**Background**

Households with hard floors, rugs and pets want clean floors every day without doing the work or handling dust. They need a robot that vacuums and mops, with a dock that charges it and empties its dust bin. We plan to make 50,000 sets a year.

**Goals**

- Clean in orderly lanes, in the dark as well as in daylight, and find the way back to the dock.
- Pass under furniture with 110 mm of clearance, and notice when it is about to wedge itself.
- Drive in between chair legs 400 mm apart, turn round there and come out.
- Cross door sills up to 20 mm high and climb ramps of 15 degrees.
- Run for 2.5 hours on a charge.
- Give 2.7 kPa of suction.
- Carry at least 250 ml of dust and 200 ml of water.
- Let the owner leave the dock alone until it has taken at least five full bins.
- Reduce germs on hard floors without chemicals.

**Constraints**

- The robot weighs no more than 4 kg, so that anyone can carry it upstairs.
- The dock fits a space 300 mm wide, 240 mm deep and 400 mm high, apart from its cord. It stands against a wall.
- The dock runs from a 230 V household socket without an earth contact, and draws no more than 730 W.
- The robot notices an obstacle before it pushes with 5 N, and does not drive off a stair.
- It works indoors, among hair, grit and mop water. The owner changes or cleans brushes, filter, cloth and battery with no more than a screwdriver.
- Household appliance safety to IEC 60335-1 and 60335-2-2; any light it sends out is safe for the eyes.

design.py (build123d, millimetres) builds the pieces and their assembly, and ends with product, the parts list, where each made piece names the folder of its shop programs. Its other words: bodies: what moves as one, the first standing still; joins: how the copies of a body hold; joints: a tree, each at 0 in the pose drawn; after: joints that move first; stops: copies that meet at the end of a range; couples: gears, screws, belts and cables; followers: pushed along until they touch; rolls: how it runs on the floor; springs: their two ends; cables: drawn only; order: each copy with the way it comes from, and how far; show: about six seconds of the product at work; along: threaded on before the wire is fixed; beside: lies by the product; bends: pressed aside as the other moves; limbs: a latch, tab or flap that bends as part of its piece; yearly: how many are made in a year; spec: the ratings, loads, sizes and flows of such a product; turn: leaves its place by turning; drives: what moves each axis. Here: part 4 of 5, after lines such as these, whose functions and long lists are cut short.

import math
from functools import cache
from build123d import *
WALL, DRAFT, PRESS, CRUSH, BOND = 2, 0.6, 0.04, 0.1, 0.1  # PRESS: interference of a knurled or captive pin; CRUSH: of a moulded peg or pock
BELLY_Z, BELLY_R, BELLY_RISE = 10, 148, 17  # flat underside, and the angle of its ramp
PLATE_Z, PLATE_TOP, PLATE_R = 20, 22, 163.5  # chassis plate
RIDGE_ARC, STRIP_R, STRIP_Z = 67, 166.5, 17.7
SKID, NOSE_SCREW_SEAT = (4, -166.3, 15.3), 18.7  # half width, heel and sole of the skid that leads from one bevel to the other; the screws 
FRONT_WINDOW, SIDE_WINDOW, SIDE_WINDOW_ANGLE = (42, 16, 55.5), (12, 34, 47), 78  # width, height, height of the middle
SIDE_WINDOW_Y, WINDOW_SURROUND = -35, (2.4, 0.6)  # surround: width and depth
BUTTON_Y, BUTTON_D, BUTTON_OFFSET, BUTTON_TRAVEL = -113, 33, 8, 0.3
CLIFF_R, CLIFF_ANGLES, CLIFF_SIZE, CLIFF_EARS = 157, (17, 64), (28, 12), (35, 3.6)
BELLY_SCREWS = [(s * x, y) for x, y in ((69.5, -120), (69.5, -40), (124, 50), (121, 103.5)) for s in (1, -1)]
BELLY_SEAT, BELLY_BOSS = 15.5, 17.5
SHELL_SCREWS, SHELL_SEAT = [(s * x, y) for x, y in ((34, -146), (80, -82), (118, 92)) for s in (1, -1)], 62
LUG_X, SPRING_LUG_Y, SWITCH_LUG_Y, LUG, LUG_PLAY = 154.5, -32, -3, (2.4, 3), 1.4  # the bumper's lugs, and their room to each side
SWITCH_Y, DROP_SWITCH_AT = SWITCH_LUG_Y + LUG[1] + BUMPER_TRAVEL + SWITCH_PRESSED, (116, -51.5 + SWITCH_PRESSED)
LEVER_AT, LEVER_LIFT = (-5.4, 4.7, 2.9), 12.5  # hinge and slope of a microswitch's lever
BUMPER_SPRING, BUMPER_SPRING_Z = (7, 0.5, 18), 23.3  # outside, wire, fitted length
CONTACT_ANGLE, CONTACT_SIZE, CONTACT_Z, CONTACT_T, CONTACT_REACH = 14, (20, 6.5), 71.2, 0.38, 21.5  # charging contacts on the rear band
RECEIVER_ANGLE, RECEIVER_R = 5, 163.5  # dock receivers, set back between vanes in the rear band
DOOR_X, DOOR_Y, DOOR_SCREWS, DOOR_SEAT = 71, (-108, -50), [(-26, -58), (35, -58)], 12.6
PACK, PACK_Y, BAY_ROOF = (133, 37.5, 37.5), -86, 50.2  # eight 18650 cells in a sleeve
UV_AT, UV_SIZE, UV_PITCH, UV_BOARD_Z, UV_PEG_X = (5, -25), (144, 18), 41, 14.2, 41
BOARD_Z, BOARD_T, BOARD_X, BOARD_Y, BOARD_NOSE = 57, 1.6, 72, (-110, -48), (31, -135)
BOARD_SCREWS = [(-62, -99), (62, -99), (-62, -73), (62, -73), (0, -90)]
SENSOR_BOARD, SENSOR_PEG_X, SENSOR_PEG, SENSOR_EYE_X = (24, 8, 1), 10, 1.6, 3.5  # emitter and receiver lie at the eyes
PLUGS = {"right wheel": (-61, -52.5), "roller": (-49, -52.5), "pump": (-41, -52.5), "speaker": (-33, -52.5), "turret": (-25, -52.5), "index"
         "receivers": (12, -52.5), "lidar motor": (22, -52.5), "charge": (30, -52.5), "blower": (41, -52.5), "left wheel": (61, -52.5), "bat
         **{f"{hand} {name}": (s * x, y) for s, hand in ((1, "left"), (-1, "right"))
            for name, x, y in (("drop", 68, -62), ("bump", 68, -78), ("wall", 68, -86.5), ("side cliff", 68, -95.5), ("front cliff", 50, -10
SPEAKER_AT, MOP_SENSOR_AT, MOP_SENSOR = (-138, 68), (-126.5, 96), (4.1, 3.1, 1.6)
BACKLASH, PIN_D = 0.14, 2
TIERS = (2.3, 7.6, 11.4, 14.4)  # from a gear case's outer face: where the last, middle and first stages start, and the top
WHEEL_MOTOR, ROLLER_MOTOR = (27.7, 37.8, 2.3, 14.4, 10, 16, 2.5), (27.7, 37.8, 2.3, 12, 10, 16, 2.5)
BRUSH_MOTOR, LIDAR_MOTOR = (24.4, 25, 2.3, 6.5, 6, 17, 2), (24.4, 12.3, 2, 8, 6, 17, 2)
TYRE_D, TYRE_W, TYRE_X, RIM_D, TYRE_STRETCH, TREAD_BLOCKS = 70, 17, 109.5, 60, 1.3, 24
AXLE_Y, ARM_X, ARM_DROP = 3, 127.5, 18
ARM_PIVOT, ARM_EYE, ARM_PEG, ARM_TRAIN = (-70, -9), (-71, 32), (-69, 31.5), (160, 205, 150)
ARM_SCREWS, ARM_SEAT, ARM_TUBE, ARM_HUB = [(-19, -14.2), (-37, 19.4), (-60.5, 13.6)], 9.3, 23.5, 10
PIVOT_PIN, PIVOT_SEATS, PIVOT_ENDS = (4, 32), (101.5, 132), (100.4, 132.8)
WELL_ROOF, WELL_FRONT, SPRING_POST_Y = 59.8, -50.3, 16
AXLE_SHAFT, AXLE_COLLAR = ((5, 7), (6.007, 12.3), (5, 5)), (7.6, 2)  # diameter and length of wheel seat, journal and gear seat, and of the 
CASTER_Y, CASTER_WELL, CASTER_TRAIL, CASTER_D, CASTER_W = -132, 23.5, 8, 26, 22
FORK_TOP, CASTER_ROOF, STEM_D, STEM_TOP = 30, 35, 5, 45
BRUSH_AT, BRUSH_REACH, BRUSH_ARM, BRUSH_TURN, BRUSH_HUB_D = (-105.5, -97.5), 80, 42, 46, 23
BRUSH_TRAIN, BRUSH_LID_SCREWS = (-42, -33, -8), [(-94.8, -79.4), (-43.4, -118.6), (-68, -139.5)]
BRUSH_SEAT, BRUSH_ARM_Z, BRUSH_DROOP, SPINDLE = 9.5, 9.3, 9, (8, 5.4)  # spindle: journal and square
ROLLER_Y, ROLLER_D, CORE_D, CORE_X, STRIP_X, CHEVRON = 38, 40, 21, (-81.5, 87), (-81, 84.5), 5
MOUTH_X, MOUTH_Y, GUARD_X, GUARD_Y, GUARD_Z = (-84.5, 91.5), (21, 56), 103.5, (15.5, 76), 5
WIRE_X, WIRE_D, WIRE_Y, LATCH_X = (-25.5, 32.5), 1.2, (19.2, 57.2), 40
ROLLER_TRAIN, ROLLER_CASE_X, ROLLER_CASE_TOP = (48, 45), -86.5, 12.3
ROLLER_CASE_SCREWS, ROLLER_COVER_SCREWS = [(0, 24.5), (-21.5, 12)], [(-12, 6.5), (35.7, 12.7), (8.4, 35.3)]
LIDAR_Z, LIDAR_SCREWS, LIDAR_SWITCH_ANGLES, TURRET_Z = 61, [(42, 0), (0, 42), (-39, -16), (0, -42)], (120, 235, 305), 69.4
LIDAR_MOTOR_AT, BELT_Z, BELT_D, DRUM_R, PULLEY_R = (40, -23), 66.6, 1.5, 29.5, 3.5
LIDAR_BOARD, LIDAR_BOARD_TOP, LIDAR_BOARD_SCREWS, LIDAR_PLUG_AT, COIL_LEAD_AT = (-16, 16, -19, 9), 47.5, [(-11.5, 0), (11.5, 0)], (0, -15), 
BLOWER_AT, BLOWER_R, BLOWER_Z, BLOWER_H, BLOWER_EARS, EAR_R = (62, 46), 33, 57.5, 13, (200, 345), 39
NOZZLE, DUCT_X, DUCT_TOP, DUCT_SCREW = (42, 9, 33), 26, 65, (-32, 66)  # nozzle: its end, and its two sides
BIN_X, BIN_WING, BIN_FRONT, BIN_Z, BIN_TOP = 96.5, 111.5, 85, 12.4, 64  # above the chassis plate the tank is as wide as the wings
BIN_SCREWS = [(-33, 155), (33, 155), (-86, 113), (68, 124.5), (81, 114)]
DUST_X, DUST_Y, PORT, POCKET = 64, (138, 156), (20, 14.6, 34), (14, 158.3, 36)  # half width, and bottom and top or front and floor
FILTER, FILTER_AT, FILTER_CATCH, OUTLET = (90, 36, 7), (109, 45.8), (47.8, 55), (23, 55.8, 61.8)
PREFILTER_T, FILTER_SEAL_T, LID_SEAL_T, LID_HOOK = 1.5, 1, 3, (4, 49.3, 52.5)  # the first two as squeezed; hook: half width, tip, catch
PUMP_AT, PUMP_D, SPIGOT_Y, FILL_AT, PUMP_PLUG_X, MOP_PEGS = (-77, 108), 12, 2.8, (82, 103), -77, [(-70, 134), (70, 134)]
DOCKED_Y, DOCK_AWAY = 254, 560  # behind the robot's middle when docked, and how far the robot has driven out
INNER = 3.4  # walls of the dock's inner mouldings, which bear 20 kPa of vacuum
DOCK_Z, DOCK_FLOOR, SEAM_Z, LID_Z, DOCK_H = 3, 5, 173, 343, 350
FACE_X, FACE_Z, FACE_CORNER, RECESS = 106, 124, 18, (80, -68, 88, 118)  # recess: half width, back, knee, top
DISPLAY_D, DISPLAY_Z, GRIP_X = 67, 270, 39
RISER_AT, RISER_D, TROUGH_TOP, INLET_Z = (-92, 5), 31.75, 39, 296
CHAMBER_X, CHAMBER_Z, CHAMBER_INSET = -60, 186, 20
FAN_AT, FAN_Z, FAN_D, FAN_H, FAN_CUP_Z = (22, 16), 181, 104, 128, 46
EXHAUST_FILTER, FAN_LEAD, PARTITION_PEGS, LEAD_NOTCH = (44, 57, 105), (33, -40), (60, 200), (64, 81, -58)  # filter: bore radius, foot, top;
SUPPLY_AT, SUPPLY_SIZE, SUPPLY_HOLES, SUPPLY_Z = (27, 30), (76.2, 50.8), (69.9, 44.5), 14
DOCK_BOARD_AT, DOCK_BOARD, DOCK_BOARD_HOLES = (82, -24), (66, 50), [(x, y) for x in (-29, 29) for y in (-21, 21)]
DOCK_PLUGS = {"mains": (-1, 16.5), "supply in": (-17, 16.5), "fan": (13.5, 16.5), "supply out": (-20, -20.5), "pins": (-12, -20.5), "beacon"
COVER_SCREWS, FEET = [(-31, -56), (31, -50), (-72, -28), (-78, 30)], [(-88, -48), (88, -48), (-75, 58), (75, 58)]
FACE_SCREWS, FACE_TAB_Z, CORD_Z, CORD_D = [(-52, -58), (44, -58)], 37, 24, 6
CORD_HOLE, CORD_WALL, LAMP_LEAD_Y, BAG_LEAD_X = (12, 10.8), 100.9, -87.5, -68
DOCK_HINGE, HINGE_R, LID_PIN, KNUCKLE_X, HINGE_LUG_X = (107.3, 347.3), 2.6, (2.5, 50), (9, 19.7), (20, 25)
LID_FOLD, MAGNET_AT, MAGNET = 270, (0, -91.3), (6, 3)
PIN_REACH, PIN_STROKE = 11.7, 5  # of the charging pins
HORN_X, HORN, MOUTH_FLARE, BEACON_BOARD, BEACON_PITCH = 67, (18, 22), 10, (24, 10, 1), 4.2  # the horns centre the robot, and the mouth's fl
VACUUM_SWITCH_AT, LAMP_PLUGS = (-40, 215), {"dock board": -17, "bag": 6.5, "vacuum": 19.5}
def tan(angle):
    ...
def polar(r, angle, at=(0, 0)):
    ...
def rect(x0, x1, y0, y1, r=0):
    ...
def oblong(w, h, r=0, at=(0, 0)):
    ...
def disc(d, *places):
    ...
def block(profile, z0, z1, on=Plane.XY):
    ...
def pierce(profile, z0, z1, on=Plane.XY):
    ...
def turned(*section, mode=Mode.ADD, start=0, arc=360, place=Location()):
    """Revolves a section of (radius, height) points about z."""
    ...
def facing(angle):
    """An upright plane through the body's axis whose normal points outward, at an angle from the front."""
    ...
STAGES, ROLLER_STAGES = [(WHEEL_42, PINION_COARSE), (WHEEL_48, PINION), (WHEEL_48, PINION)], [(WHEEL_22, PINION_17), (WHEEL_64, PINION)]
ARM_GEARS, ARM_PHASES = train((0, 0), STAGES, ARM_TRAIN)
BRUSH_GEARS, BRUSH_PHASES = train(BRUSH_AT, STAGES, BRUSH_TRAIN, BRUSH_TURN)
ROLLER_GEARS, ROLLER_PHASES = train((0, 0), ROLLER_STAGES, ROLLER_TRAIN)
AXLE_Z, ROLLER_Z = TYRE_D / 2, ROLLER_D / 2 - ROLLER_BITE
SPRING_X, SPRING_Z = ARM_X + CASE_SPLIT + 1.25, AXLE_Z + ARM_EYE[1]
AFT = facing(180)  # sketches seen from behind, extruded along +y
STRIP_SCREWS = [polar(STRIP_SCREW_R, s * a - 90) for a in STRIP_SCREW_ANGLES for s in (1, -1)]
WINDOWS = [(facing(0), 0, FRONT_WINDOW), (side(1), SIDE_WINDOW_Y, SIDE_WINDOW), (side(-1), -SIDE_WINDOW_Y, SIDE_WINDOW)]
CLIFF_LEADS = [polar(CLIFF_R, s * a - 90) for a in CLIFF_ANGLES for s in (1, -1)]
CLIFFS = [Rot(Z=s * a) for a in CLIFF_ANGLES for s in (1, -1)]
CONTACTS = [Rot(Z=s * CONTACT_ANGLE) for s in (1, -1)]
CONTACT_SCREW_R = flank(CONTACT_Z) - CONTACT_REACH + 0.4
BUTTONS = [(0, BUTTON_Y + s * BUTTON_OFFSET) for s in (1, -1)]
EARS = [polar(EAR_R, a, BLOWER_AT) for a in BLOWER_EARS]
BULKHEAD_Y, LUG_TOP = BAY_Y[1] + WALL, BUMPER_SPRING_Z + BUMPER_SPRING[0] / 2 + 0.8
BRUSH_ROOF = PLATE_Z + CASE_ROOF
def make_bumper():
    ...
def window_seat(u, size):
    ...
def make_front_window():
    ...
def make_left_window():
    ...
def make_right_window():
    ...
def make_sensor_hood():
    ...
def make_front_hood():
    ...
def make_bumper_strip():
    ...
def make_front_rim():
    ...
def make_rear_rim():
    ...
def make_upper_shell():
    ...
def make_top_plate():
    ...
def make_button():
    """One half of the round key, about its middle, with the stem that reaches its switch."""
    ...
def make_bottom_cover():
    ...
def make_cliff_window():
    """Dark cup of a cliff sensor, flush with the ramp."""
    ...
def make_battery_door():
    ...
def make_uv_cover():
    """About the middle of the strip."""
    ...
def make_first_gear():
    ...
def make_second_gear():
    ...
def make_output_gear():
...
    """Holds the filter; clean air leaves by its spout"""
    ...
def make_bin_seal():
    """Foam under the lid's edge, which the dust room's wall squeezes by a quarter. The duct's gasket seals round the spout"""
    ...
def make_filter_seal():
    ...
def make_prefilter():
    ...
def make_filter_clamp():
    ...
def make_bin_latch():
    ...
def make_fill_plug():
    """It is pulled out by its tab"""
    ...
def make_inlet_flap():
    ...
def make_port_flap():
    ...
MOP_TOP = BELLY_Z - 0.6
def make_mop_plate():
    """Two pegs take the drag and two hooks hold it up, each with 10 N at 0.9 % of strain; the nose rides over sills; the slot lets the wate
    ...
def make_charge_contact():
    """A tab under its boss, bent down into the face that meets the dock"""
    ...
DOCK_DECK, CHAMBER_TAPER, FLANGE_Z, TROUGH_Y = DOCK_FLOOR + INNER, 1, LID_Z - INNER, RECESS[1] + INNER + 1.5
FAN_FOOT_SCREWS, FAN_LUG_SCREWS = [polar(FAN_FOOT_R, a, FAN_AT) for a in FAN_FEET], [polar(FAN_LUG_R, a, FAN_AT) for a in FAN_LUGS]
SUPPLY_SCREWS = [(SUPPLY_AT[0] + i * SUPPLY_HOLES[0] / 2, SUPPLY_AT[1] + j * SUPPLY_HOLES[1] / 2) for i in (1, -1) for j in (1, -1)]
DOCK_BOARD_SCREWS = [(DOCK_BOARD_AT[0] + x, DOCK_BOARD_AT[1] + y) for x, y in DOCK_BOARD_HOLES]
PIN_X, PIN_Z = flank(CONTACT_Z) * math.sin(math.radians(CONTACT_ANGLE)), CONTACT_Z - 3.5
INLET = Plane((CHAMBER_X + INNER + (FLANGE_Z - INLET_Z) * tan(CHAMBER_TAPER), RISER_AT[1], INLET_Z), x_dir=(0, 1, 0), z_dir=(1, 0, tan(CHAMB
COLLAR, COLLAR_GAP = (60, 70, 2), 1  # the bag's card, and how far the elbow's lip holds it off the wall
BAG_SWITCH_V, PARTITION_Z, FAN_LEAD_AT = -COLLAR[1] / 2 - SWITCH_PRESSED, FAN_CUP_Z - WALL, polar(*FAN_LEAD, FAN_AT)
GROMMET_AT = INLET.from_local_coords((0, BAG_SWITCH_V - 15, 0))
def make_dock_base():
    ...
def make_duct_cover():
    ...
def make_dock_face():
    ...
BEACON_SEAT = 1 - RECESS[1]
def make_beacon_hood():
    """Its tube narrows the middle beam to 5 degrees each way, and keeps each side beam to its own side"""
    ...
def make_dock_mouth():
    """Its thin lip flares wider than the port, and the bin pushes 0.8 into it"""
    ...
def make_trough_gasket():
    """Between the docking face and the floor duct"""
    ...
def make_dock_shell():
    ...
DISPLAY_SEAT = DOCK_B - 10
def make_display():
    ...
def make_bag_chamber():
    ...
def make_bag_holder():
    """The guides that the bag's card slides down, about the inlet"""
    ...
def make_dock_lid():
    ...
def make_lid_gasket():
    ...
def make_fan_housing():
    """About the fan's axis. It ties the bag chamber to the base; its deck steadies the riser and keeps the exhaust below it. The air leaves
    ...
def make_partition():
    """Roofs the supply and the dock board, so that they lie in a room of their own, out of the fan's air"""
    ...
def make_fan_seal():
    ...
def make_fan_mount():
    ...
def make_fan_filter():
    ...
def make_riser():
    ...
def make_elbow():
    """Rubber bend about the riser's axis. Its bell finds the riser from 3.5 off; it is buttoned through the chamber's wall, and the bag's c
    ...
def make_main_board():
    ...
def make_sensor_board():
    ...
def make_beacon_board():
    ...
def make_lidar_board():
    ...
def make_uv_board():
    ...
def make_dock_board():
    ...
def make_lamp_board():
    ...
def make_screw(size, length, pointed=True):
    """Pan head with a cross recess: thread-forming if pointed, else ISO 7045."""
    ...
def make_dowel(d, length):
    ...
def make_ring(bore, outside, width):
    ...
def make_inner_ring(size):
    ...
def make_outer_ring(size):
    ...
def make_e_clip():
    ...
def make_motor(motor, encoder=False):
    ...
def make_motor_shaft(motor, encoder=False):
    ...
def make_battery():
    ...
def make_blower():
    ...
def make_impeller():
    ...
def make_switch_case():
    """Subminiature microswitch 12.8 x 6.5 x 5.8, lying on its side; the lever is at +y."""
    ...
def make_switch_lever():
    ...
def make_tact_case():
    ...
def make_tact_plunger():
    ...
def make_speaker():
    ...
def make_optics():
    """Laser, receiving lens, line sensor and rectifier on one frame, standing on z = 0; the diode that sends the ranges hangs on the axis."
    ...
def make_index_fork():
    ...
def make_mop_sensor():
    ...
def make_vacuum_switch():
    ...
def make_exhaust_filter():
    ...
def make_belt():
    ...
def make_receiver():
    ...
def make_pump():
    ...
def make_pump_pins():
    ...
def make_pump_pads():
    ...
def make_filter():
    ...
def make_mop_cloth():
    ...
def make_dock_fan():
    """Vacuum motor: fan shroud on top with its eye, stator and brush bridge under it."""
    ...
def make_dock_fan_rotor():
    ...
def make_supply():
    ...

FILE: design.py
@cache
def make_charging_pin():
    with BuildPart() as pin:
        turned((0, -PIN_STROKE - 1.5), (3, -PIN_STROKE - 1.5), (3, 3), (3.8, 3), (3.8, 4), (2.03, 4), (2.03, -PIN_STROKE), (0, -PIN_STROKE))
    return pin.part


@cache
def make_charging_plunger():
    with BuildPart() as plunger:
        turned((0, 0), (2, 0), (2, PIN_REACH - 1), (0.8, PIN_REACH), (0, PIN_REACH))
    return plunger.part


def make_grommet(blind=True):
    bore = [(0.95, 1.8), (0.95, 1), (2.5, 1)] if blind else [(2.4, 1.8)]  # the leads pierce the skin of a blind one
    with BuildPart() as grommet:  # for an 8 hole in a 1.5 wall
        turned(*bore, (bore[-1][0], -3.3), (6, -3.3), (6, -1.5), (4, -1.5), (4, 0), (6, 0), (6, 1.8))
    return grommet.part


@cache
def make_magnet():
    with BuildPart() as magnet:
        block(disc(MAGNET[0]), 0, MAGNET[1])
        chamfer(magnet.edges().filter_by(GeomType.CIRCLE), 0.15)
    return magnet.part


def make_bag():
    """Nonwoven bag on its card, about the inlet."""
    w, h, t = COLLAR
    with BuildPart() as bag:
        block(oblong(w, h, 3) + oblong(30, 16, 7, (0, h / 2 - 1)), COLLAR_GAP, COLLAR_GAP + t)
        block(disc(40), COLLAR_GAP + t, 8)
        block(rect(-58, 48, -94, 30, 10), 8, 146)
        pierce(rect(-57.5, 47.5, -93.5, 29.5, 9.5), 8.5, 145.5)
        pierce(disc(28), 0, 9)
    return bag.part


@cache
def make_foot():
    with BuildPart() as foot:
        turned((0, 0), (5, 0), (4.6, -3), (0, -3))
    return foot.part


def make_strain_relief():
    with BuildPart() as bush:
        r = CORD_HOLE[0] / 2
        turned((CORD_D / 2, -9.6), (r - 0.9, -9.6), (r + 0.5, -2.5), (r - 0.1, -2.5), (r - 0.1, 0), (7.5, 0), (7.5, 5.6), (6.7, 6.4), (CORD_D / 2, 6.4))
        pierce(oblong(20, 20) - oblong(20, CORD_HOLE[1] - 0.2), -10, 0)
        pierce(oblong(20, 20) - oblong(20, CORD_HOLE[1] + 2.4), 0, 7)
    return bush.part


def make_plug():
    with BuildPart() as plug:  # CEE 7/17: nose 36.8 x 17.5, pins 4.8 x 19, 19 apart
        turned((0, 0), (18.4, 0), (18.4, 17.5), (19.25, 17.5), (19.25, 21.5), (9, 38), (5.5, 38), (4, 58), (0, 58))
        block(disc(4.8, (0, 9.5), (0, -9.5)), 0, -19)
    return plug.part


# ---------------------------------------------------------------- places
SIDES, OVER = (1, -1), Rot(X=180)  # left and right
DOCK = Pos(0, DOCKED_Y + DOCK_AWAY, 0)
ROLLER = Pos(0, ROLLER_Y, ROLLER_Z)
ROLLER_TURNED = ROLLER * Rot(X=45)  # at rest the floor lies between two strips
ROLLER_CASE = Plane((ROLLER_CASE_X, ROLLER_Y, ROLLER_Z), x_dir=(0, -1, 0), z_dir=(-1, 0, 0)).location
ALONG_X, ALONG_Y = Plane.YZ.location, AFT.location
BRUSH = Pos(BRUSH_AT) * Rot(Z=BRUSH_TURN)
MOP = DOCK * Pos(-125, 110, 0)
PLUG_AT = (-150, 140, 19.25)
CHARGING_PINS = [DOCK * facing(0).location * Pos(s * PIN_X, PIN_Z, -RECESS[1] + 10) for s in SIDES]


def arm_frame(s):
    return Pos(s * ARM_X, AXLE_Y, AXLE_Z) * ALONG_X


def on_arm(s, at=(0, 0), z=0, turn=0):
    """A place on the left or right wheel arm, with its z pointing outward."""
    return arm_frame(s) * Pos(*at, s * z) * Rot(Z=turn) * Rot(X=0 if s > 0 else 180)


def screwed(places, z, size, length, frame=Location(), upward=False, pointed=True):
    return [frame * Pos(*at, z) * (OVER if upward else Location()) * make_screw(size, length, pointed) for at in places]


def behind(plane, u, size):
    """A sensor board's place on the seats of a bumper window."""
    return plane.location * Pos(u, size[2], window_seat(u, size) - SENSOR_BOARD[2]) * Rot(Z=0 if size[0] > size[1] else -math.copysign(90, u))


WHEEL_BEARINGS = [on_arm(s, z=z) for s in SIDES for z in (-ARM_HUB, WALL - 5)]
ROLLER_BEARINGS = [ROLLER_CASE * Pos(0, 0, -3), ROLLER * Pos(CORE_X[1] - 5, 0, 0) * ALONG_X]
LEVER_SWITCHES = [*[Pos(s * LUG_X, SWITCH_Y, PLATE_TOP) * Rot(Z=180) for s in SIDES], Pos(*DROP_SWITCH_AT, WELL_ROOF + WALL + 2 * LEVER_AT[2]) * OVER,
                  Pos(-DROP_SWITCH_AT[0], DROP_SWITCH_AT[1], WELL_ROOF + WALL) * Rot(Z=180), DOCK * INLET.location * Pos(0, BAG_SWITCH_V, 0)]
LEVER_PRESSED = (0, 0, 0, 0, LEVER_LIFT - 0.3)  # the bag's card holds the last one down
SENSORS = [place * Pos(0, -CLIFF_R, PLATE_Z - 0.9) * OVER for place in CLIFFS] + [behind(*window_place) for window_place in WINDOWS]
BEACON = DOCK * facing(0).location * Pos(0, PIN_Z, BEACON_SEAT)
VACUUM_SWITCH_X = CHAMBER_X + (FLANGE_Z - VACUUM_SWITCH_AT[1] - 10) * tan(CHAMBER_TAPER)

if __name__ == "__main__":
    first_gear, second_gear, output_gear, pinion, wheel, tyre, axle = make_first_gear(), make_second_gear(), make_output_gear(), make_motor_pinion(), make_wheel(), make_tyre(), make_axle()
    sensor, cliff_window, button, contact, blade, bristles = make_sensor_board(), make_cliff_window(), make_button(), make_charge_contact(), make_blade(), make_bristle_row()
    wheel_spring, bumper_spring, wire, tuft, sensor_hood = make_wheel_spring(), make_bumper_spring(), make_guard_wire(), make_tuft(), make_sensor_hood()
    assembly = Compound(children=[
        Location() * make_chassis(),  # Chassis-1
        Location() * make_bottom_cover(),  # Bottom cover-1
        Location() * make_battery_door(),  # Battery door-1
        Location() * make_upper_shell(),  # Upper shell-1
        Location() * make_top_plate(),  # Top plate-1
        Location() * make_rear_rim(),  # Rear rim-1
        Location() * make_bumper(),  # Bumper-1
        Location() * make_bumper_strip(),  # Bumper strip-1
        Location() * make_front_rim(),  # Front rim-1
        Location() * make_front_window(),  # Front window-1
        Location() * make_left_window(),  # Left window-1
        Location() * make_right_window(),  # Right window-1
        *[Pos(s * LUG_X, SPRING_LUG_Y + LUG[1], BUMPER_SPRING_Z) * ALONG_Y * bumper_spring for s in SIDES],  # Bumper spring
        *[Pos(0, BUTTON_Y, 0) * Rot(Z=a) * button for a in (0, 180)],  # Button
        *[Pos(*at, BOARD_Z + BOARD_T) * make_tact_case() for at in BUTTONS],  # Key switch
        *[Pos(*at, BOARD_Z + BOARD_T) * make_tact_plunger() for at in BUTTONS],  # Key switch plunger
        *[place * cliff_window for place in CLIFFS],  # Cliff window
        *[place * sensor for place in SENSORS],  # Infrared board
        *[place * Pos(0, 0, SENSOR_BOARD[2]) * sensor_hood for place in SENSORS[:4] + SENSORS[5:]],  # Sensor hood
        SENSORS[4] * Pos(0, 0, SENSOR_BOARD[2]) * make_front_hood(),  # Front hood-1
        *[place * make_switch_case() for place in LEVER_SWITCHES],  # Microswitch
        *[place * Pos(LEVER_AT) * Rot(Z=LEVER_LIFT - pressed) * make_switch_lever() for place, pressed in zip(LEVER_SWITCHES, LEVER_PRESSED)],  # Microswitch lever
        Pos(UV_AT) * make_uv_cover(),  # UV cover-1
        Pos(*UV_AT, UV_BOARD_Z + 1) * OVER * make_uv_board(),  # UV board-1
        Pos(0, 0, BOARD_Z) * make_main_board(),  # Main board-1
        Pos(0, PACK_Y, BELLY_Z + WALL + 0.1) * make_battery(),  # Battery-1
        Pos(*SPEAKER_AT, PLATE_TOP + 6.2) * make_speaker(),  # Speaker-1
        Pos(*MOP_SENSOR_AT, PLATE_TOP) * make_mop_sensor(),  # Mop sensor-1
        *[place * Pos(0, CONTACT_SCREW_R, CONTACT_Z) * contact for place in CONTACTS],  # Charge contact
        *[Rot(Z=s * RECEIVER_ANGLE) * Pos(0, RECEIVER_R, CONTACT_Z) * make_receiver() for s in SIDES],  # Dock receiver
        arm_frame(1) * make_left_arm(),  # Left arm-1
        arm_frame(-1) * make_right_arm(),  # Right arm-1
        arm_frame(1) * make_left_arm_cover(),  # Left arm cover-1
        arm_frame(-1) * make_right_arm_cover(),  # Right arm cover-1
        *[on_arm(s, z=TYRE_X - ARM_X) * wheel for s in SIDES],  # Wheel
        *[on_arm(s, z=TYRE_X - ARM_X) * tyre for s in SIDES],  # Tyre
        *[on_arm(s, z=-ARM_HUB - AXLE_SHAFT[0][1]) * axle for s in SIDES],  # Axle
        *[place * make_inner_ring(686) for place in WHEEL_BEARINGS],  # Wheel bearing inner
        *[place * make_outer_ring(686) for place in WHEEL_BEARINGS],  # Wheel bearing outer
        *[on_arm(s, z=TIERS[0]) * output_gear for s in SIDES],  # Output gear
        *[on_arm(s, ARM_GEARS[1], TIERS[0], ARM_PHASES[1]) * second_gear for s in SIDES],  # Second gear
        *[on_arm(s, ARM_GEARS[2], TIERS[1], ARM_PHASES[2]) * first_gear for s in SIDES],  # First gear
        *[on_arm(s, ARM_GEARS[3], TIERS[2], ARM_PHASES[3]) * pinion for s in SIDES],  # Motor pinion
        *[on_arm(s, ARM_GEARS[k], z) * make_dowel(PIN_D, 14) for s in SIDES for k, z in ((1, -1), (2, 1.5))],  # Gear pin
        *[on_arm(s, ARM_GEARS[3], 0, ARM_TRAIN[2] + 90) * make_motor(WHEEL_MOTOR, True) for s in SIDES],  # Wheel motor
        *[on_arm(s, ARM_GEARS[3]) * make_motor_shaft(WHEEL_MOTOR, True) for s in SIDES],  # Wheel motor shaft
        *[on_arm(s, ARM_PIVOT, PIVOT_ENDS[0] + 0.2 - ARM_X) * make_dowel(*PIVOT_PIN) for s in SIDES],  # Arm pin
        *[Pos(s * SPRING_X, WHEEL_SPRING_Y[0], SPRING_Z) * ALONG_Y * wheel_spring for s in SIDES],  # Wheel spring
        Pos(0, CASTER_Y, 0) * make_caster_fork(),  # Caster fork-1
        Pos(0, CASTER_Y - CASTER_TRAIL, CASTER_D / 2) * ALONG_X * make_caster_wheel(),  # Caster wheel-1
        Pos(-15, CASTER_Y - CASTER_TRAIL, CASTER_D / 2) * ALONG_X * make_dowel(2.5, 30),  # Caster axle-1
        Pos(0, CASTER_Y, STEM_FOOT) * make_caster_stem(),  # Caster stem-1
        Pos(0, CASTER_Y, STEM_TOP + 0.15) * make_e_clip(),  # Caster clip-1
        Location() * make_brush_lid(),  # Brush gear lid-1
        BRUSH * make_brush_gear(),  # Brush gear-1
        Pos(*BRUSH_GEARS[1], PLATE_Z + TIERS[0]) * Rot(Z=BRUSH_PHASES[1]) * second_gear,  # Second gear-3
        Pos(*BRUSH_GEARS[2], PLATE_Z + TIERS[1]) * Rot(Z=BRUSH_PHASES[2]) * first_gear,  # First gear-3
        Pos(*BRUSH_GEARS[3], PLATE_Z + TIERS[2]) * Rot(Z=BRUSH_PHASES[3]) * pinion,  # Motor pinion-3
        *[Pos(*BRUSH_GEARS[k], PLATE_Z + z) * make_dowel(PIN_D, 14) for k, z in ((1, -1), (2, 1.5))],  # Gear pin
        Pos(*BRUSH_GEARS[3], BRUSH_ROOF + WALL) * Rot(Z=BRUSH_TRAIN[2] + 90) * OVER * make_motor(BRUSH_MOTOR),  # Brush motor-1
        Pos(*BRUSH_GEARS[3], BRUSH_ROOF + WALL) * OVER * make_motor_shaft(BRUSH_MOTOR),  # Brush motor shaft-1
        Pos(*BRUSH_AT, PLATE_TOP - 6) * make_ring(SPINDLE[0], SPINDLE[0] + 3, 6),  # Brush bush-1
        BRUSH * make_side_brush(),  # Side brush-1
        *[BRUSH * along_arm(k).location * tuft for k in range(3)],  # Tuft
        Location() * make_roller_housing(),  # Roller housing-1
        Location() * make_guard(),  # Guard-1
        Location() * make_scraper(),  # Scraper-1
        *[Pos(x, WIRE_Y[0], GUARD_Z - WIRE_D / 2 + WIRE_LEG - WIRE_BEND) * wire for x in WIRE_X],  # Guard wire

        Location() * make_bellows(),  # Bellows-1
        ROLLER_TURNED * make_roller_core(),  # Roller core-1
        *[ROLLER_TURNED * groove_plane(k).location * blade for k in (1, 3)],  # Roller blade
        *[ROLLER_TURNED * groove_plane(k).location * bristles for k in (0, 2)],  # Bristle row
        ROLLER * Pos(CORE_X[0], 0, 0) * ALONG_X * make_roller_coupling(),  # Roller coupling-1
        ROLLER * Pos(CORE_X[1], 0, 0) * ALONG_X * make_roller_cap(),  # Roller cap-1
        *[place * make_inner_ring(688) for place in ROLLER_BEARINGS],  # Roller bearing inner
        *[place * make_outer_ring(688) for place in ROLLER_BEARINGS],  # Roller bearing outer
        ROLLER_CASE * make_roller_gear_case(),  # Roller gear case-1
        ROLLER_CASE * make_roller_gear_cover(),  # Roller gear cover-1
        ROLLER_CASE * make_roller_gear(),  # Roller gear-1
        ROLLER_CASE * Pos(*ROLLER_GEARS[1], TIERS[0]) * Rot(Z=ROLLER_PHASES[1]) * make_roller_cluster(),  # Roller cluster gear-1
        ROLLER_CASE * Pos(*ROLLER_GEARS[2], TIERS[1]) * Rot(Z=ROLLER_PHASES[2]) * pinion,  # Motor pinion-4
        ROLLER_CASE * Pos(ROLLER_GEARS[1]) * make_dowel(PIN_D, 14),  # Gear pin-7
        ROLLER_CASE * Pos(ROLLER_GEARS[2]) * Rot(Z=ROLLER_TRAIN[1] + 90) * make_motor(ROLLER_MOTOR),  # Roller motor-1
        ROLLER_CASE * Pos(ROLLER_GEARS[2]) * make_motor_shaft(ROLLER_MOTOR),  # Roller motor shaft-1
        Location() * make_lidar_base(),  # Lidar base-1
        Location() * make_lidar_rotor(),  # Lidar rotor-1
        Location() * make_lidar_head(),  # Lidar head-1
        Pos(0, 0, ROTOR_TOP) * make_optics(),  # Lidar optics-1
        Pos(0, 0, LIDAR_BOARD_TOP - BOARD_T) * make_lidar_board(),  # Lidar board-1
        Pos(*INDEX_AT, LIDAR_Z) * make_index_fork(),  # Index fork-1
        Pos(0, 0, LIDAR_TOP - 7) * make_inner_ring(6804),  # Lidar bearing inner-1
        Pos(0, 0, LIDAR_TOP - 7) * make_outer_ring(6804),  # Lidar bearing outer-1
        Pos(0, 0, LIDAR_TOP - 8.7) * make_ring(3, 12, 9),  # Lidar fixed coil-1
        Pos(0, 0, LIDAR_TOP - 7) * make_ring(13, 16.45, 7),  # Lidar turning coil-1
        Pos(*LIDAR_MOTOR_AT, LIDAR_Z) * Rot(Z=60) * make_motor(LIDAR_MOTOR),  # Lidar motor-1
        Pos(*LIDAR_MOTOR_AT, LIDAR_Z) * make_motor_shaft(LIDAR_MOTOR),  # Lidar motor shaft-1
        Pos(*LIDAR_MOTOR_AT, BELT_Z) * make_lidar_pulley(),  # Lidar pulley-1
        Pos(0, 0, BELT_Z) * make_belt(),  # Lidar belt-1
        *[Pos(*at, LIDAR_TOP) * Rot(Z=a) * make_tact_case() for at, a in zip(LIDAR_SWITCHES, LIDAR_SWITCH_ANGLES)],  # Turret switch
        *[Pos(*at, LIDAR_TOP) * make_tact_plunger() for at in LIDAR_SWITCHES],  # Turret switch plunger
        Location() * make_turret(),  # Turret-1
        Location() * make_turret_cap(),  # Turret cap-1
        Pos(*BLOWER_AT, BLOWER_Z) * make_blower(),  # Blower-1
        Pos(*BLOWER_AT, BLOWER_Z) * make_impeller(),  # Blower impeller-1
        Location() * make_inlet_duct(),  # Inlet duct-1
        Pos(0, DUCT_END - 0.05, (OUTLET[1] + OUTLET[2]) / 2) * ALONG_Y * make_duct_gasket(),  # Duct gasket-1
        Pos(*BLOWER_AT, DUCT_ROOF) * make_blower_gasket(),  # Blower gasket-1
        Location() * make_exhaust_duct(),  # Exhaust duct-1
        Location() * make_bin(),  # Bin-1
        Location() * make_drip_plate(),  # Drip plate-1
        Location() * make_tank_top(),  # Tank top-1
        Location() * make_bin_lid(),  # Bin lid-1
        Pos(0, 0, BIN_LIP - LID_SEAL_T) * make_bin_seal(),  # Bin seal-1
        Pos(0, FILTER_AT[0], FILTER_TOP) * make_filter_seal(),  # Filter seal-1
        Pos(0, FILTER_AT[0], FILTER_TOP - FILTER[2]) * make_filter(),  # Filter-1
        Pos(0, *FILTER_AT) * make_prefilter(),  # Prefilter-1
        Location() * make_filter_clamp(),  # Filter clamp-1
        Location() * make_bin_latch(),  # Bin latch-1
        Pos(0, POCKET[1] + 5, POCKET[2]) * make_latch_spring(),  # Latch spring-1
        Pos(*FILL_AT, BIN_TOP) * make_fill_plug(),  # Fill plug-1
        Location() * make_port_flap(),  # Port flap-1
        Location() * make_inlet_flap(),  # Inlet flap-1
        Pos(*PUMP_AT, BIN_FLOOR) * make_pump(),  # Pump-1
        Pos(PUMP_PLUG_X, BULKHEAD_Y - 0.3, 55) * make_pump_pins(),  # Pump pins-1
        Pos(PUMP_PLUG_X, BIN_FRONT, 55) * make_pump_pads(),  # Pump pads-1
        MOP * make_mop_plate(),  # Mop plate-1
        MOP * make_mop_cloth(),  # Mop cloth-1
        MOP * Pos(*MOP_SENSOR_AT, MOP_TOP - MAGNET[1]) * make_magnet(),  # Mop magnet-1
        DOCK * make_dock_base(),  # Dock base-1
        DOCK * make_duct_cover(),  # Duct cover-1
        DOCK * make_dock_face(),  # Docking face-1
        DOCK * make_dock_mouth(),  # Dock mouth-1
        BEACON * make_beacon_hood(),  # Beacon hood-1
        BEACON * Pos(0, 0, -BEACON_BOARD[2]) * make_beacon_board(),  # Beacon board-1
        DOCK * Pos(0, RECESS[1] + INNER, 0) * ALONG_Y * make_trough_gasket(),  # Trough gasket-1
        DOCK * make_dock_shell(),  # Dock shell-1
        DOCK * make_display(),  # Display-1
        DOCK * facing(0).location * Pos(0, DISPLAY_Z, DISPLAY_SEAT - 1) * make_lamp_board(),  # Lamp board-1
        DOCK * make_bag_chamber(),  # Bag chamber-1
        DOCK * INLET.location * make_bag_holder(),  # Bag holder-1
        DOCK * INLET.location * make_bag(),  # Bag-1
        DOCK * make_dock_lid(),  # Dock lid-1
        DOCK * Pos(0, 0, DOCK_H - 8.4) * make_lid_gasket(),  # Lid gasket-1
        DOCK * Pos(-LID_PIN[1] / 2, *DOCK_HINGE) * ALONG_X * make_dowel(*LID_PIN),  # Lid pin-1
        *[DOCK * Pos(*MAGNET_AT, z) * make_magnet() for z in (LID_Z - MAGNET[1], LID_Z)],  # Lid magnet
        DOCK * Pos(GROMMET_AT) * ALONG_X * make_grommet(),  # Grommet-1
        DOCK * Pos(VACUUM_SWITCH_X, *VACUUM_SWITCH_AT) * ALONG_X * make_vacuum_switch(),  # Vacuum switch-1
        DOCK * make_partition(),  # Partition-1
        DOCK * Pos(*FAN_LEAD_AT, FAN_CUP_Z) * make_grommet(blind=False),  # Fan grommet-1
        DOCK * Pos(FAN_AT) * make_exhaust_filter(),  # Exhaust filter-1
        DOCK * Pos(FAN_AT) * make_fan_housing(),  # Fan housing-1
        DOCK * Pos(FAN_AT) * make_fan_mount(),  # Fan mount-1
        DOCK * Pos(FAN_AT) * make_fan_seal(),  # Fan seal-1
        DOCK * Pos(*FAN_AT, FAN_Z) * make_dock_fan(),  # Dock fan-1
        DOCK * Pos(*FAN_AT, FAN_Z) * make_dock_fan_rotor(),  # Dock fan rotor-1
        DOCK * Pos(*FAN_AT, CHAMBER_Z + INNER) * make_fan_filter(),  # Fan filter-1
        DOCK * Pos(RISER_AT) * make_riser(),  # Riser-1
        DOCK * Pos(RISER_AT) * make_elbow(),  # Elbow-1
        DOCK * Pos(*SUPPLY_AT, SUPPLY_Z + 1) * make_supply(),  # Power supply-1
        DOCK * Pos(*DOCK_BOARD_AT, SUPPLY_Z + 1) * make_dock_board(),  # Dock board-1
        *[place * make_charging_pin() for place in CHARGING_PINS],  # Charging pin
        *[place * make_charging_plunger() for place in CHARGING_PINS],  # Charging pin plunger
        *[DOCK * Pos(*at, DOCK_Z) * make_foot() for at in FEET],  # Foot
        DOCK * Pos(0, CORD_WALL, CORD_Z) * ALONG_Y * make_strain_relief(),  # Strain relief-1
        DOCK * Pos(PLUG_AT) * Rot(Y=90) * make_plug(),  # Mains plug-1
        *screwed(BELLY_SCREWS, BELLY_SEAT, 2.9, 9.5, upward=True),  # Bottom screw
        *screwed(SHELL_SCREWS, SHELL_SEAT, 2.9, 9.5, upward=True),  # Shell screw
        *screwed(STRIP_SCREWS[:2], NOSE_SCREW_SEAT, 2.2, 6.5, upward=True), *screwed(STRIP_SCREWS[2:], STRIP_Z, 2.2, 6.5, upward=True),  # Strip screw
        *screwed(DOOR_SCREWS, DOOR_SEAT, 2.2, 6.5, upward=True),  # Door screw
        *screwed(BOARD_SCREWS, BOARD_Z + BOARD_T, 2.2, 6.5),  # Board screw
        *[copy for place in CONTACTS for copy in screwed([(0, CONTACT_SCREW_R)], CONTACT_Z - CONTACT_T, 2.2, 5, place, True)],  # Contact screw
        *[on_arm(s, at, ARM_SEAT) * make_screw(2.2, 6.5) for s in SIDES for at in ARM_SCREWS],  # Arm screw
        *[on_arm(s, at, WALL) * make_screw(2.5, 5, False) for s in SIDES for at in motor_screws(WHEEL_MOTOR, ARM_GEARS[3], ARM_TRAIN[2])],  # Motor screw
        *screwed(motor_screws(ROLLER_MOTOR, ROLLER_GEARS[2], ROLLER_TRAIN[1]), WALL, 2.5, 5, ROLLER_CASE, pointed=False),  # Motor screw
        *screwed(motor_screws(BRUSH_MOTOR, BRUSH_GEARS[3], BRUSH_TRAIN[2]), BRUSH_ROOF, 2, 4, upward=True, pointed=False),  # Small motor screw
        *screwed(motor_screws(LIDAR_MOTOR, LIDAR_MOTOR_AT, -30), LIDAR_TOP, 2, 4, pointed=False),  # Small motor screw
        *screwed(BRUSH_LID_SCREWS, BRUSH_ROOF + WALL, 2.2, 6.5),  # Brush lid screw
        *screwed([BRUSH_AT], BRUSH_SEAT, 2.2, 6.5, upward=True),  # Brush screw
        *screwed(ROLLER_CASE_SCREWS, WALL, 2.2, 6.5, ROLLER_CASE),  # Roller case screw
        *screwed(ROLLER_COVER_SCREWS, ROLLER_CASE_TOP + 1.8, 2.2, 6.5, ROLLER_CASE),  # Roller cover screw
        *screwed(OPTICS_SCREWS, ROTOR_TOP + 2, 2.2, 6.5),  # Optics screw
        *screwed(HEAD_SCREWS, HEAD_TOP - 2.6, 2.2, 6.5),  # Head screw
        *screwed(LIDAR_SCREWS, TURRET_Z + WALL, 2.2, 16),  # Lidar screw
        *screwed(LIDAR_BOARD_SCREWS, LIDAR_BOARD_TOP - BOARD_T, 2.2, 6.5, upward=True),  # Lidar board screw
        *screwed(EARS, BLOWER_Z + 6.5, 2.2, 6.5),  # Blower screw
        *screwed([DUCT_SCREW], BLOWER_Z, 2.2, 6.5),  # Duct screw
        *screwed(BIN_SCREWS, BELLY_Z + 0.6, 2.2, 6.5, upward=True),  # Bin screw
        *screwed(COVER_SCREWS, DOCK_Z, 2.2, 6.5, DOCK, True),  # Cover screw
        *screwed(SUPPLY_SCREWS + DOCK_BOARD_SCREWS, SUPPLY_Z + 2.6, 2.9, 9.5, DOCK),  # Dock board screw
        *screwed(FACE_SCREWS, FACE_TAB_Z + INNER, 2.9, 9.5, DOCK),  # Face screw
        *screwed(FAN_FOOT_SCREWS, PARTITION_Z - WALL, 2.9, 13, DOCK, True),  # Fan housing screw
        *screwed(FAN_LUG_SCREWS, CHAMBER_Z + INNER, 2.9, 9.5, DOCK),  # Chamber screw
    ])


# ---------------------------------------------------------------- product
UP, DOWN, FORE, BACK, LEFT, RIGHT = [0, 0, 1], [0, 0, -1], [0, -1, 0], [0, 1, 0], [1, 0, 0], [-1, 0, 0]
WHITE, BLACK, GREY, ROSE, DARK, SMOKE = "white plastic", "black plastic", "dark grey plastic", "#b98069 paint", "#0c0c0e plastic", "#262422 plastic"
POM, EPDM = "acetal (POM)", "rubber EPDM"


def made(material, finish, *names, **more):
    return {name: {"folder": name.lower().replace(" ", "_"), "material": material, "finish": finish, **more} for name in names}


def bought(what, material, finish, grams, *names, **more):
    return {name: {"bought": what, "material": material, "finish": finish, "grams": grams, **more} for name in names}


def standard(what, *names):
    return {name: {"bought": what} for name in names}


def motor_unit(name, what, motor, grams):
    holes = [{"male": False, "d": motor[6], "pitch": {2: 0.4, 2.5: 0.45}[motor[6]], "from": [s * motor[5] / 2, 0, 0], "to": [s * motor[5] / 2, 0, -3.8]} for s in SIDES]
    return bought(what, "steel", "zinc steel", grams, name, threads=holes) | bought(what, "steel", "steel", round(0.0062 * motor[2] ** 2 * (motor[1] + motor[3]), 1), f"{name} shaft")


def copies(name, *numbers):
    """Names of copies: 1 to n for one number, else first to last."""
    return [f"{name}-{k}" for k in range(numbers[0] if len(numbers) > 1 else 1, numbers[-1] + 1)]


def ones(*names):
    return [f"{name}-1" for name in names]


def point(place):
    return [round(v, 3) for v in place.position]


def in_dock(*at):
    return point(DOCK * Pos(*at))


def hinge(name, on, at, axis, **more):
    return {"name": name, "type": "hinge", "on": on, "moves": name, "at": list(at), "axis": axis, **more}


def slide(name, on, at, axis, travel, **more):
    return {"name": name, "type": "slide", "on": on, "moves": name, "at": list(at), "axis": axis, "range": [0, travel], **more}


def put(names, way=None, travel=40, **more):
    return {"put": [names] if isinstance(names, str) else names, **({"from": way, "travel": travel} if way else {}), **more}


def group(name, *steps):
    return {"group": name, "steps": list(steps)}


def bearing(name, k):
    return [f"{name} bearing inner-{k}", f"{name} bearing outer-{k}"]


def gear_train(name, on, places, axis, gears, stages):
    """Hinges and couples of the gears that lead back from an output joint to its motor."""
    names = [name] + [f"{name} {word}" for word in ("second gear", "first gear", "motor")[-len(stages):]]
    return ([hinge(n, on, point(place), axis) for n, place in zip(names, places)],
            [{"follows": names[k + 1], "drive": names[k], "ratio": -big[0] / small[0], "between": [gears[k + 1], gears[k]]} for k, (big, small) in enumerate(stages)])


HANDS = [(1, 1, "left", "Left arm"), (2, -1, "right", "Right arm")]
TRAINS = [gear_train(f"{hand} wheel", f"{hand} arm", [on_arm(s, at, TIERS[1]) for at in ARM_GEARS], LEFT, [f"{n}-{k}" for n in ("Output gear", "Second gear", "First gear", "Motor pinion")], STAGES) for k, s, hand, _ in HANDS]
TRAINS += [gear_train("side brush", "frame", [Pos(*at, PLATE_TOP) for at in BRUSH_GEARS], UP, ["Brush gear-1", "Second gear-3", "First gear-3", "Motor pinion-3"], STAGES),
           gear_train("roller", "roller float", [ROLLER_CASE * Pos(at) for at in ROLLER_GEARS], LEFT, ["Roller gear-1", "Roller cluster gear-1", "Motor pinion-4"], ROLLER_STAGES)]


def wheel_bodies(k, s, hand, arm):
    return {f"{hand} arm": [*ones(arm, f"{arm} cover"), f"Wheel motor-{k}", f"Arm pin-{k}", *copies("Arm screw", 3 * k - 2, 3 * k),
                            *[c for name in ("Gear pin", "Motor screw", "Wheel bearing outer") for c in copies(name, 2 * k - 1, 2 * k)]],
            f"{hand} wheel": [f"Wheel-{k}", f"Tyre-{k}", f"Axle-{k}", f"Output gear-{k}", *copies("Wheel bearing inner", 2 * k - 1, 2 * k)],
            f"{hand} wheel second gear": [f"Second gear-{k}"], f"{hand} wheel first gear": [f"First gear-{k}"], f"{hand} wheel motor": [f"Wheel motor shaft-{k}", f"Motor pinion-{k}"]}


def wheel_joins(k, s, hand, arm):
    pairs = [(f"Tyre-{k}", f"Wheel-{k}"), (f"Wheel-{k}", f"Axle-{k}"), (f"Output gear-{k}", f"Axle-{k}"), (f"Arm pin-{k}", f"{arm}-1"), (f"Motor pinion-{k}", f"Wheel motor shaft-{k}")]
    for n in (2 * k - 1, 2 * k):
        pairs += [(f"Gear pin-{n}", f"{arm}-1"), (f"Wheel bearing inner-{n}", f"Axle-{k}"), (f"Wheel bearing outer-{n}", f"{arm}-1")]
    return [[*pair, "press"] for pair in pairs]


def wheel_order(k, s, hand, arm):
    """The wheel is pressed on before the cover closes, while the axle's other end can still be backed up; the pinion is pressed flush with its shaft."""
    out, inward = [s, 0, 0], [-s, 0, 0]
    return [group(f"{hand} tyre", put(f"Wheel-{k}"), put(f"Tyre-{k}", out)),
            group(f"{hand} module", put(f"{arm}-1"), put(f"Arm pin-{k}", inward), put(bearing("Wheel", 2 * k - 1), inward), put(f"Axle-{k}", out), put(bearing("Wheel", 2 * k), out), put(f"Output gear-{k}", out),
                  put(f"@{hand} tyre", inward), put([f"Wheel motor-{k}", f"Wheel motor shaft-{k}"], inward), put(copies("Motor screw", 2 * k - 1, 2 * k), out), put(f"Motor pinion-{k}", out),
                  put(copies("Gear pin", 2 * k - 1, 2 * k), out), put(f"Second gear-{k}", out), put(f"First gear-{k}", out), put(f"{arm} cover-1", out), put(copies("Arm screw", 3 * k - 2, 3 * k), out)),
            put(f"@{hand} module", DOWN, 80), put(f"Wheel spring-{k}", UP)]


def joined(how, host, *guests):
    return [[guest, host, how] for guest in guests]


SWITCHES = [("left bump switch", "frame", "Bumper strip-1"), ("right bump switch", "frame", "Bumper strip-1"), ("left drop switch", "frame", "Left arm-1"), ("right drop switch", "frame", "Right arm-1"),
            ("bag switch", "dock", "Bag-1")]
SENSOR_SETS = list(zip(copies("Cliff window", 4) + ones("Front window", "Left window", "Right window"), [*copies("Sensor hood", 4), "Front hood-1", *copies("Sensor hood", 5, 6)], copies("Infrared board", 7)))


def cable(d, finish, *way, place=Location()):
    """A lead through corners that are rounded to 3.3 diameters. A name in the way says which body carries it from there on."""
    corners = []
    for step in way:
        if isinstance(step, str):
            body = step
        else:
            corners.append((body, (place * Pos(*step)).position))
    runs = [(b[1] - a[1]).normalized() for a, b in zip(corners, corners[1:])]
    through = [(*corners[0], runs[0])]
    for (body, at), before, after in zip(corners[1:], runs, runs[1:]):
        reach = 3.3 * d * tan(before.get_angle(after) / 2)
        through += [(body, at - before * reach, before), (body, at + after * reach, after)]
    return {"d": d, "finish": f"{finish} rubber", "through": [[body, [round(v, 2) for v in at], [round(v, 3) for v in run]] for body, at, run in through + [(*corners[-1], runs[-1])]]}


def twin(d, *way, ends=None, place=Location()):
    """Two cores side by side. ends: the step from one terminal to the other."""
    points, cores = [k for k, step in enumerate(way) if not isinstance(step, str)], []
    for s, finish in ((0.5, "red"), (-0.5, "black")):
        core = list(way)
        for k in points:
            x, y, z = ends if ends and k in points[-2:] else (d, d / 2, 0 if k == points[0] else d * 0.7)
            core[k] = (way[k][0] + s * x, way[k][1] + s * y, way[k][2] + s * z)
        cores.append(cable(d, finish, *core, place=place))
    return cores


def triple(d, *way):
    """Supply, signal and ground side by side."""
    return [cable(d, finish, *[step if isinstance(step, str) else (step[0] + s * d, step[1] + s * d / 2, step[2]) for step in way]) for s, finish in ((1, "red"), (0, "white"), (-1, "black"))]


def plugged(name, z):
    """The start of a lead: it rises from its socket on the main board."""
    return "frame", (*PLUGS[name], BOARD_Z + BOARD_T), (*PLUGS[name], z)


def dock_plugged(name, z):
    at = [a + b for a, b in zip(DOCK_BOARD_AT, DOCK_PLUGS[name])]
    return "dock", (*at, SUPPLY_Z + 1 + BOARD_T), (*at, z)


def through_notch(name, x, z):
    """The start of a lead that leaves the dock board's room by the notch in the partition."""
    return *dock_plugged(name, 32), (x, LEAD_NOTCH[2] - 3, 32), (x, LEAD_NOTCH[2] - 3, z)


def at_lamps(name, x=0):
    return x, 1 - DISPLAY_SEAT, DISPLAY_Z + LAMP_PLUGS[name]


def round_chamber(name, lane, z):
    """From the lamp board down and round the bag chamber: long enough to be plugged in before the chamber is lowered."""
    x, y, top = at_lamps(name, lane)
    return (x, y, top), (x, y + 5, top), (lane - 14, y + 5, top), (lane - 30, y + 5, z + lane), (BAG_LEAD_X + lane, -78, z + lane)

def side_leads(k, s, hand, arm):
    """The sensors' leads have a plug at each end, and a loop of 50 that draws out through their holes."""
    hole, front_hole, foot, wall_z = CLIFF_LEADS[k + 1], CLIFF_LEADS[k - 1], PLATE_Z - 0.9, SIDE_WINDOW[2]
    return [cable(2.4, "black", *plugged(f"{hand} wheel", 70), (s * 62, -33, 70), (s * 64, -35, 41), f"{hand} arm", (s * 76, -39, 43.8), (s * 86.5, -39, 43.8)),
            cable(1.6, "white", *plugged(f"{hand} front cliff", 68), (s * 38, -117, 68), (s * 38, -117, 43), (s * 39, -134, 43), (s * 39, -134, 68), (*front_hole, 68), (*front_hole, foot)),
            cable(1.6, "white", *plugged(f"{hand} side cliff", 68), (s * 108, -92, 68), (s * 108, -92, 42), (s * 122, -91, 42), (s * 122, -91, 66), (s * 133, -80, 66), (s * 133, -80, 33), (*hole, 33), (*hole, foot)),
            cable(1.6, "blue", *plugged(f"{hand} wall", 72.4), (s * 95, -93, 72.4), (s * 124, -42, 72.4), (s * 149.5, -44, 72.4), (s * 151, -44, 34), (s * 151, -18, 34), (s * 151, -18, wall_z),
                  "bumper", (s * 151, SIDE_WINDOW_Y, wall_z), (s * (window_seat(SIDE_WINDOW_Y, SIDE_WINDOW) - SENSOR_BOARD[2]), SIDE_WINDOW_Y, wall_z)),
            *twin(1, *plugged(f"{hand} bump", 72.4), (s * 118, -30, 72.4), (s * 150.5, -30, 72.4), (s * 150.5, -28, 50), (s * 151, 21, 50), (s * LUG_X + 2.5, 21, 24.9), (s * LUG_X + 2.5, SWITCH_Y + 5, 24.9), ends=(5, 0, 0)),
            *twin(1, *plugged(f"{hand} drop", 68), (s * 94, -33, 68), (s * 113.5, -33, 64.7), (s * 113.5, DROP_SWITCH_AT[1] + 5, 64.7), ends=(5, 0, 0))]


def at_turret(r, angle):
    return *polar(r, angle), LIDAR_TOP + 1.7


def over_bin(lane, z):
    """The way from the main board past the turret and through the bulkhead to the rear band."""
    return (46 + lane, -20, z), (49 + lane, 6, z), (26 + lane, 44, z), (16 + lane, 84, 70)


def at_rear(r, angle, z):
    return *polar(r, 90 + angle), z


CABLES = [
    *[cable(1.6, finish, "frame", (PLUGS["battery"][0] + 2.5 * k, PLUGS["battery"][1], BOARD_Z), (43, -58 + 1.8 * k, 16), (55, -58 + 1.8 * k, 16), (55, -58 + 1.8 * k, 40 + 1.8 * k),
            (55, PACK_Y + PACK[1] / 2, 40 + 1.8 * k)) for k, finish in enumerate(("red", "red", "white", "black", "black"), -2)],  # two cores a pole, and the thermistor's; with slack to draw the pack out first
    *side_leads(*HANDS[0]), *side_leads(*HANDS[1]),
    *twin(1.3, *plugged("roller", 68.5), (-49, -36, 68.5), (-49, -36, 44), (-29, -32, 44), (-29, -6, 44), "roller float", (-36, 11.4, 46.7), (-43.7, 11.4, 46.7), ends=(0, 13, 13)),
    *twin(1.2, *plugged("side brush", 71.5), (-56.5, -124.3, 71.5), (-56.5, -124.3, 64.2), ends=(2.3, 16.1, 0)),
    cable(2.6, "black", *plugged("blower", 72.2), (43, -37, 72.2), (BLOWER_AT[0], -22, 72.2), (BLOWER_AT[0], BLOWER_AT[1] - 18, 72.2)),
    *twin(1, *plugged("lidar motor", 68), (22, -42.5, 68), (22, -42.5, 39), (*LIDAR_MOTOR_AT, 39), (*LIDAR_MOTOR_AT, 46.2), ends=(-8.1, -14.1, 0)),
    *triple(0.8, *plugged("lidar", 68), (8, -42.5, 68), (8, -42.5, 35), (*LIDAR_PLUG_AT, 35), (*LIDAR_PLUG_AT, LIDAR_BOARD_TOP - BOARD_T)),
    *[cable(0.8, finish, "frame", *[(COIL_LEAD_AT[0] + s * 0.8, COIL_LEAD_AT[1], z) for z in (LIDAR_BOARD_TOP, LIDAR_TOP - 8.7)]) for s, finish in ((1, "red"), (-1, "black"))],
    *[cable(1, finish, "lidar", (s * 7.2, 0, LIDAR_TOP), (s * 7.2, 0, ROTOR_TOP)) for s, finish in ((1, "red"), (-1, "black"))],
    cable(1.4, "white", *plugged("index", 68), (-16, -42.5, 68), (-16, -42.5, 47), (INDEX_AT[0], -4, 47), (INDEX_AT[0], -4, LIDAR_Z - 1.2)),
    *triple(0.8, *plugged("mop", 70), (-92, -98, 70), (-102, 40, 70), (MOP_SENSOR_AT[0], 60, 70), (*MOP_SENSOR_AT, 70), (*MOP_SENSOR_AT, PLATE_TOP + MOP_SENSOR[2])),
    *twin(0.8, *plugged("turret", 68), at_turret(48.5, 235), at_turret(45, 235)),
    *twin(0.8, "frame", at_turret(42, 239), at_turret(47.4, 263), at_turret(47.4, 277), at_turret(42, 301)),
    *twin(0.8, "frame", at_turret(42, 231), at_turret(48, 210), at_turret(48, 180), at_turret(48, 150), at_turret(42, 124)),
    *twin(1, *plugged("UV", 68), (-7.5, -42.5, 68), (-7.5, -42.5, 35), (-6, -29, 35), (-6, -29, 57), (*UV_AT, 57), (*UV_AT, UV_BOARD_Z + 1), ends=(1.25, 0, 0)),
    cable(1.6, "blue", *plugged("front", 68), (34, -122, 68), (22, -140, 68), (22, -140, 41), (9, -144, 41), (9, -144, FRONT_WINDOW[2]),
          "bumper", (0, -153, FRONT_WINDOW[2]), (0, SENSOR_BOARD[2] - window_seat(0, FRONT_WINDOW), FRONT_WINDOW[2])),
    *twin(1, *plugged("speaker", 72), (-56, -18, 72), (-96, 52, 70), (-114, SPEAKER_AT[1], 70), (-114, SPEAKER_AT[1], 27.8), (SPEAKER_AT[0] + 14, SPEAKER_AT[1], 27.8), ends=(0, 3, 0)),
    *twin(1, *plugged("pump", 68), (-42, -38, 68), (-60, -16, 68), (PUMP_PLUG_X, 52, 68), (PUMP_PLUG_X, 68, 58), (PUMP_PLUG_X, BULKHEAD_Y - 3.8, 58), ends=(4.4, 0, 0)),
    *twin(1, "bin", (PUMP_PLUG_X, BIN_FRONT + 2.6, 58), (*PUMP_AT, 58), (*PUMP_AT, BIN_FLOOR + 35), ends=(4, 0, 0)),
    *[cable(1.4, finish, *plugged("charge", 72.5), (31 + lane, -42, 72.5), *over_bin(3 + lane, 72.5), at_rear(132, s * CONTACT_ANGLE, 70.6), at_rear(CONTACT_SCREW_R - 4, s * CONTACT_ANGLE, CONTACT_Z - 0.2))
      for s, lane, finish in ((1, 0, "red"), (-1, 1.6, "black"))],
    *twin(1, *plugged("receivers", 72.7), (20, -42, 72.7), *over_bin(0, 72.7), at_rear(150, -RECEIVER_ANGLE, 67.5), at_rear(RECEIVER_R - 2, -RECEIVER_ANGLE, 67.5), ends=(2.5, 0, 0)),
    *twin(1, "frame", *[at_rear(r, s * RECEIVER_ANGLE, 70) for r, s in ((RECEIVER_R - 2, -1), (150, -1), (150, 1), (RECEIVER_R - 2, 1))]),
    *[cable(1, "white", *plugged("receivers", 72.7), (20 + 2 * lane, -42, 72.7), *over_bin(lane, 72.7), at_rear(150, s * RECEIVER_ANGLE, 67.5), at_rear(RECEIVER_R - 2, s * RECEIVER_ANGLE, 67.5))
      for s, lane in ((1, 1.6), (-1, 6))],  # each receiver's signal
    *[cable(*lead, place=DOCK) for lead in (
        (CORD_D, "white", *dock_plugged("mains", 40), (84, 38, 40), (56, 70, 30), (0, 73, CORD_Z), (0, PLUG_AT[1], CORD_Z), (-55, *PLUG_AT[1:]), (PLUG_AT[0] + 58, *PLUG_AT[1:])),
        (3, "brown", *dock_plugged("supply in", 38), (61.6, SUPPLY_AT[1], 38), (61.6, SUPPLY_AT[1], 24)),
        (2.2, "red", *dock_plugged("supply out", 30), (30, -41, 30), (30, -4, 30), (-7.6, 3, 36), (-7.6, SUPPLY_AT[1], 36), (-7.6, SUPPLY_AT[1], 24)),
        *[(1.4, finish, *through_notch("pins", x, z), (s * PIN_X, -54, PIN_Z), (s * PIN_X, RECESS[1] - 3.5, PIN_Z)) for s, x, z, finish in ((1, 67, 62, "black"), (-1, 70, 56, "red"))],
        (1.6, "white", *through_notch("beacon", 74, 80), (0, -54, 80), (0, -54, PIN_Z), (0, BEACON_BOARD[2] - BEACON_SEAT, PIN_Z)))],
    *twin(1.6, *through_notch("lamps", 78, 138), (0, LAMP_LEAD_Y, 168), (0, LAMP_LEAD_Y, DISPLAY_Z - 34), at_lamps("dock board"), ends=(4, 0, 0), place=DOCK),  # seven cores in two bundles
    *twin(2.2, *dock_plugged("fan", 32), (76, -24, 32), (*FAN_LEAD_AT, 32), (*FAN_LEAD_AT, 82), ends=(2.3, 0, 0), place=DOCK),
    *[cable(0.8, finish, "dock", *round_chamber("bag", s / 2, 204), *[(x, RISER_AT[1] + s / 2, z) for x, z in ((BAG_LEAD_X, 204), (BAG_LEAD_X, GROMMET_AT.Z), (-49, GROMMET_AT.Z))],
            (-52.1, RISER_AT[1] - 2.5 + 2.5 * s, 250.7), place=DOCK) for s, finish in ((1, "red"), (-1, "black"))],
    *[cable(0.8, finish, "dock", *round_chamber("vacuum", s / 2, 196), *[(x, VACUUM_SWITCH_AT[0] + 2 * s, z) for x, z in ((-80, 196), (-80, VACUUM_SWITCH_AT[1]), (VACUUM_SWITCH_X - 12, VACUUM_SWITCH_AT[1]))],
            place=DOCK) for s, finish in ((1, "red"), (-1, "black"))],
]

product = {
    "name": "Robot vacuum and mop with self-emptying dock",
    "yearly": 50000,
    "pieces": {
        **made("ABS", WHITE, "Bottom cover", "Battery door", "Upper shell", "Bumper", "Bumper strip", "UV cover", "Left arm", "Right arm", "Left arm cover", "Right arm cover", "Wheel",
               "Guard", "Roller cap", "Lidar head", "Turret cap", "Dock shell", "Dock lid"),
        **made("ABS", "light grey plastic", "Chassis", "Brush gear lid", "Inlet duct", "Mop plate", "Bag chamber", "Bag holder"),
        **made("ABS", GREY, "Roller housing", "Roller core", "Roller coupling", "Roller gear case", "Roller gear cover", "Lidar base", "Lidar rotor", "Filter clamp"),
        **made("ABS", ROSE, "Front rim", "Rear rim"),
        **made("PC-ABS", ROSE, "Turret"),
        **made("ABS", BLACK, "Beacon hood"),
        **made("ABS", "#c4c4c4 plastic", "Button"),
        **made("ABS V0", WHITE, "Dock base", "Partition"),
        **made("PC", "glossy white plastic", "Top plate"),
        **made("PC", DARK, "Front window", "Left window", "Right window", "Cliff window", "Docking face", "Display"),
        **made("PC", SMOKE, "Bin", "Drip plate", "Tank top", "Bin lid"),
        **made("PC", "clear", "Duct cover"),
        **made("PP V0", BLACK, "Fan housing"),
        **made(POM, WHITE, "First gear", "Output gear", "Brush gear", "Roller cluster gear"),
        **made(POM, GREY, "Bin latch"),
        **made("PA6", "#e8e2cc plastic", "Second gear", "Motor pinion", "Roller gear"),
        **made("PA6", WHITE, "Caster fork"),
        **made("PA6", BLACK, "Caster wheel"),
        **made("TPU", WHITE, "Side brush"),
        **made("rubber NR", "black rubber", "Tyre", "Fan mount"),
        **made(EPDM, "black rubber", "Bellows", "Exhaust duct", "Port flap", "Inlet flap", "Sensor hood", "Front hood", "Dock mouth", "Elbow", "Fan seal"),
        **made(EPDM, "white rubber", "Scraper"),
        **made("TPE", "dark grey rubber", "Roller blade", flexible=True),
        **made("silicone", "dark grey rubber", "Fill plug"),
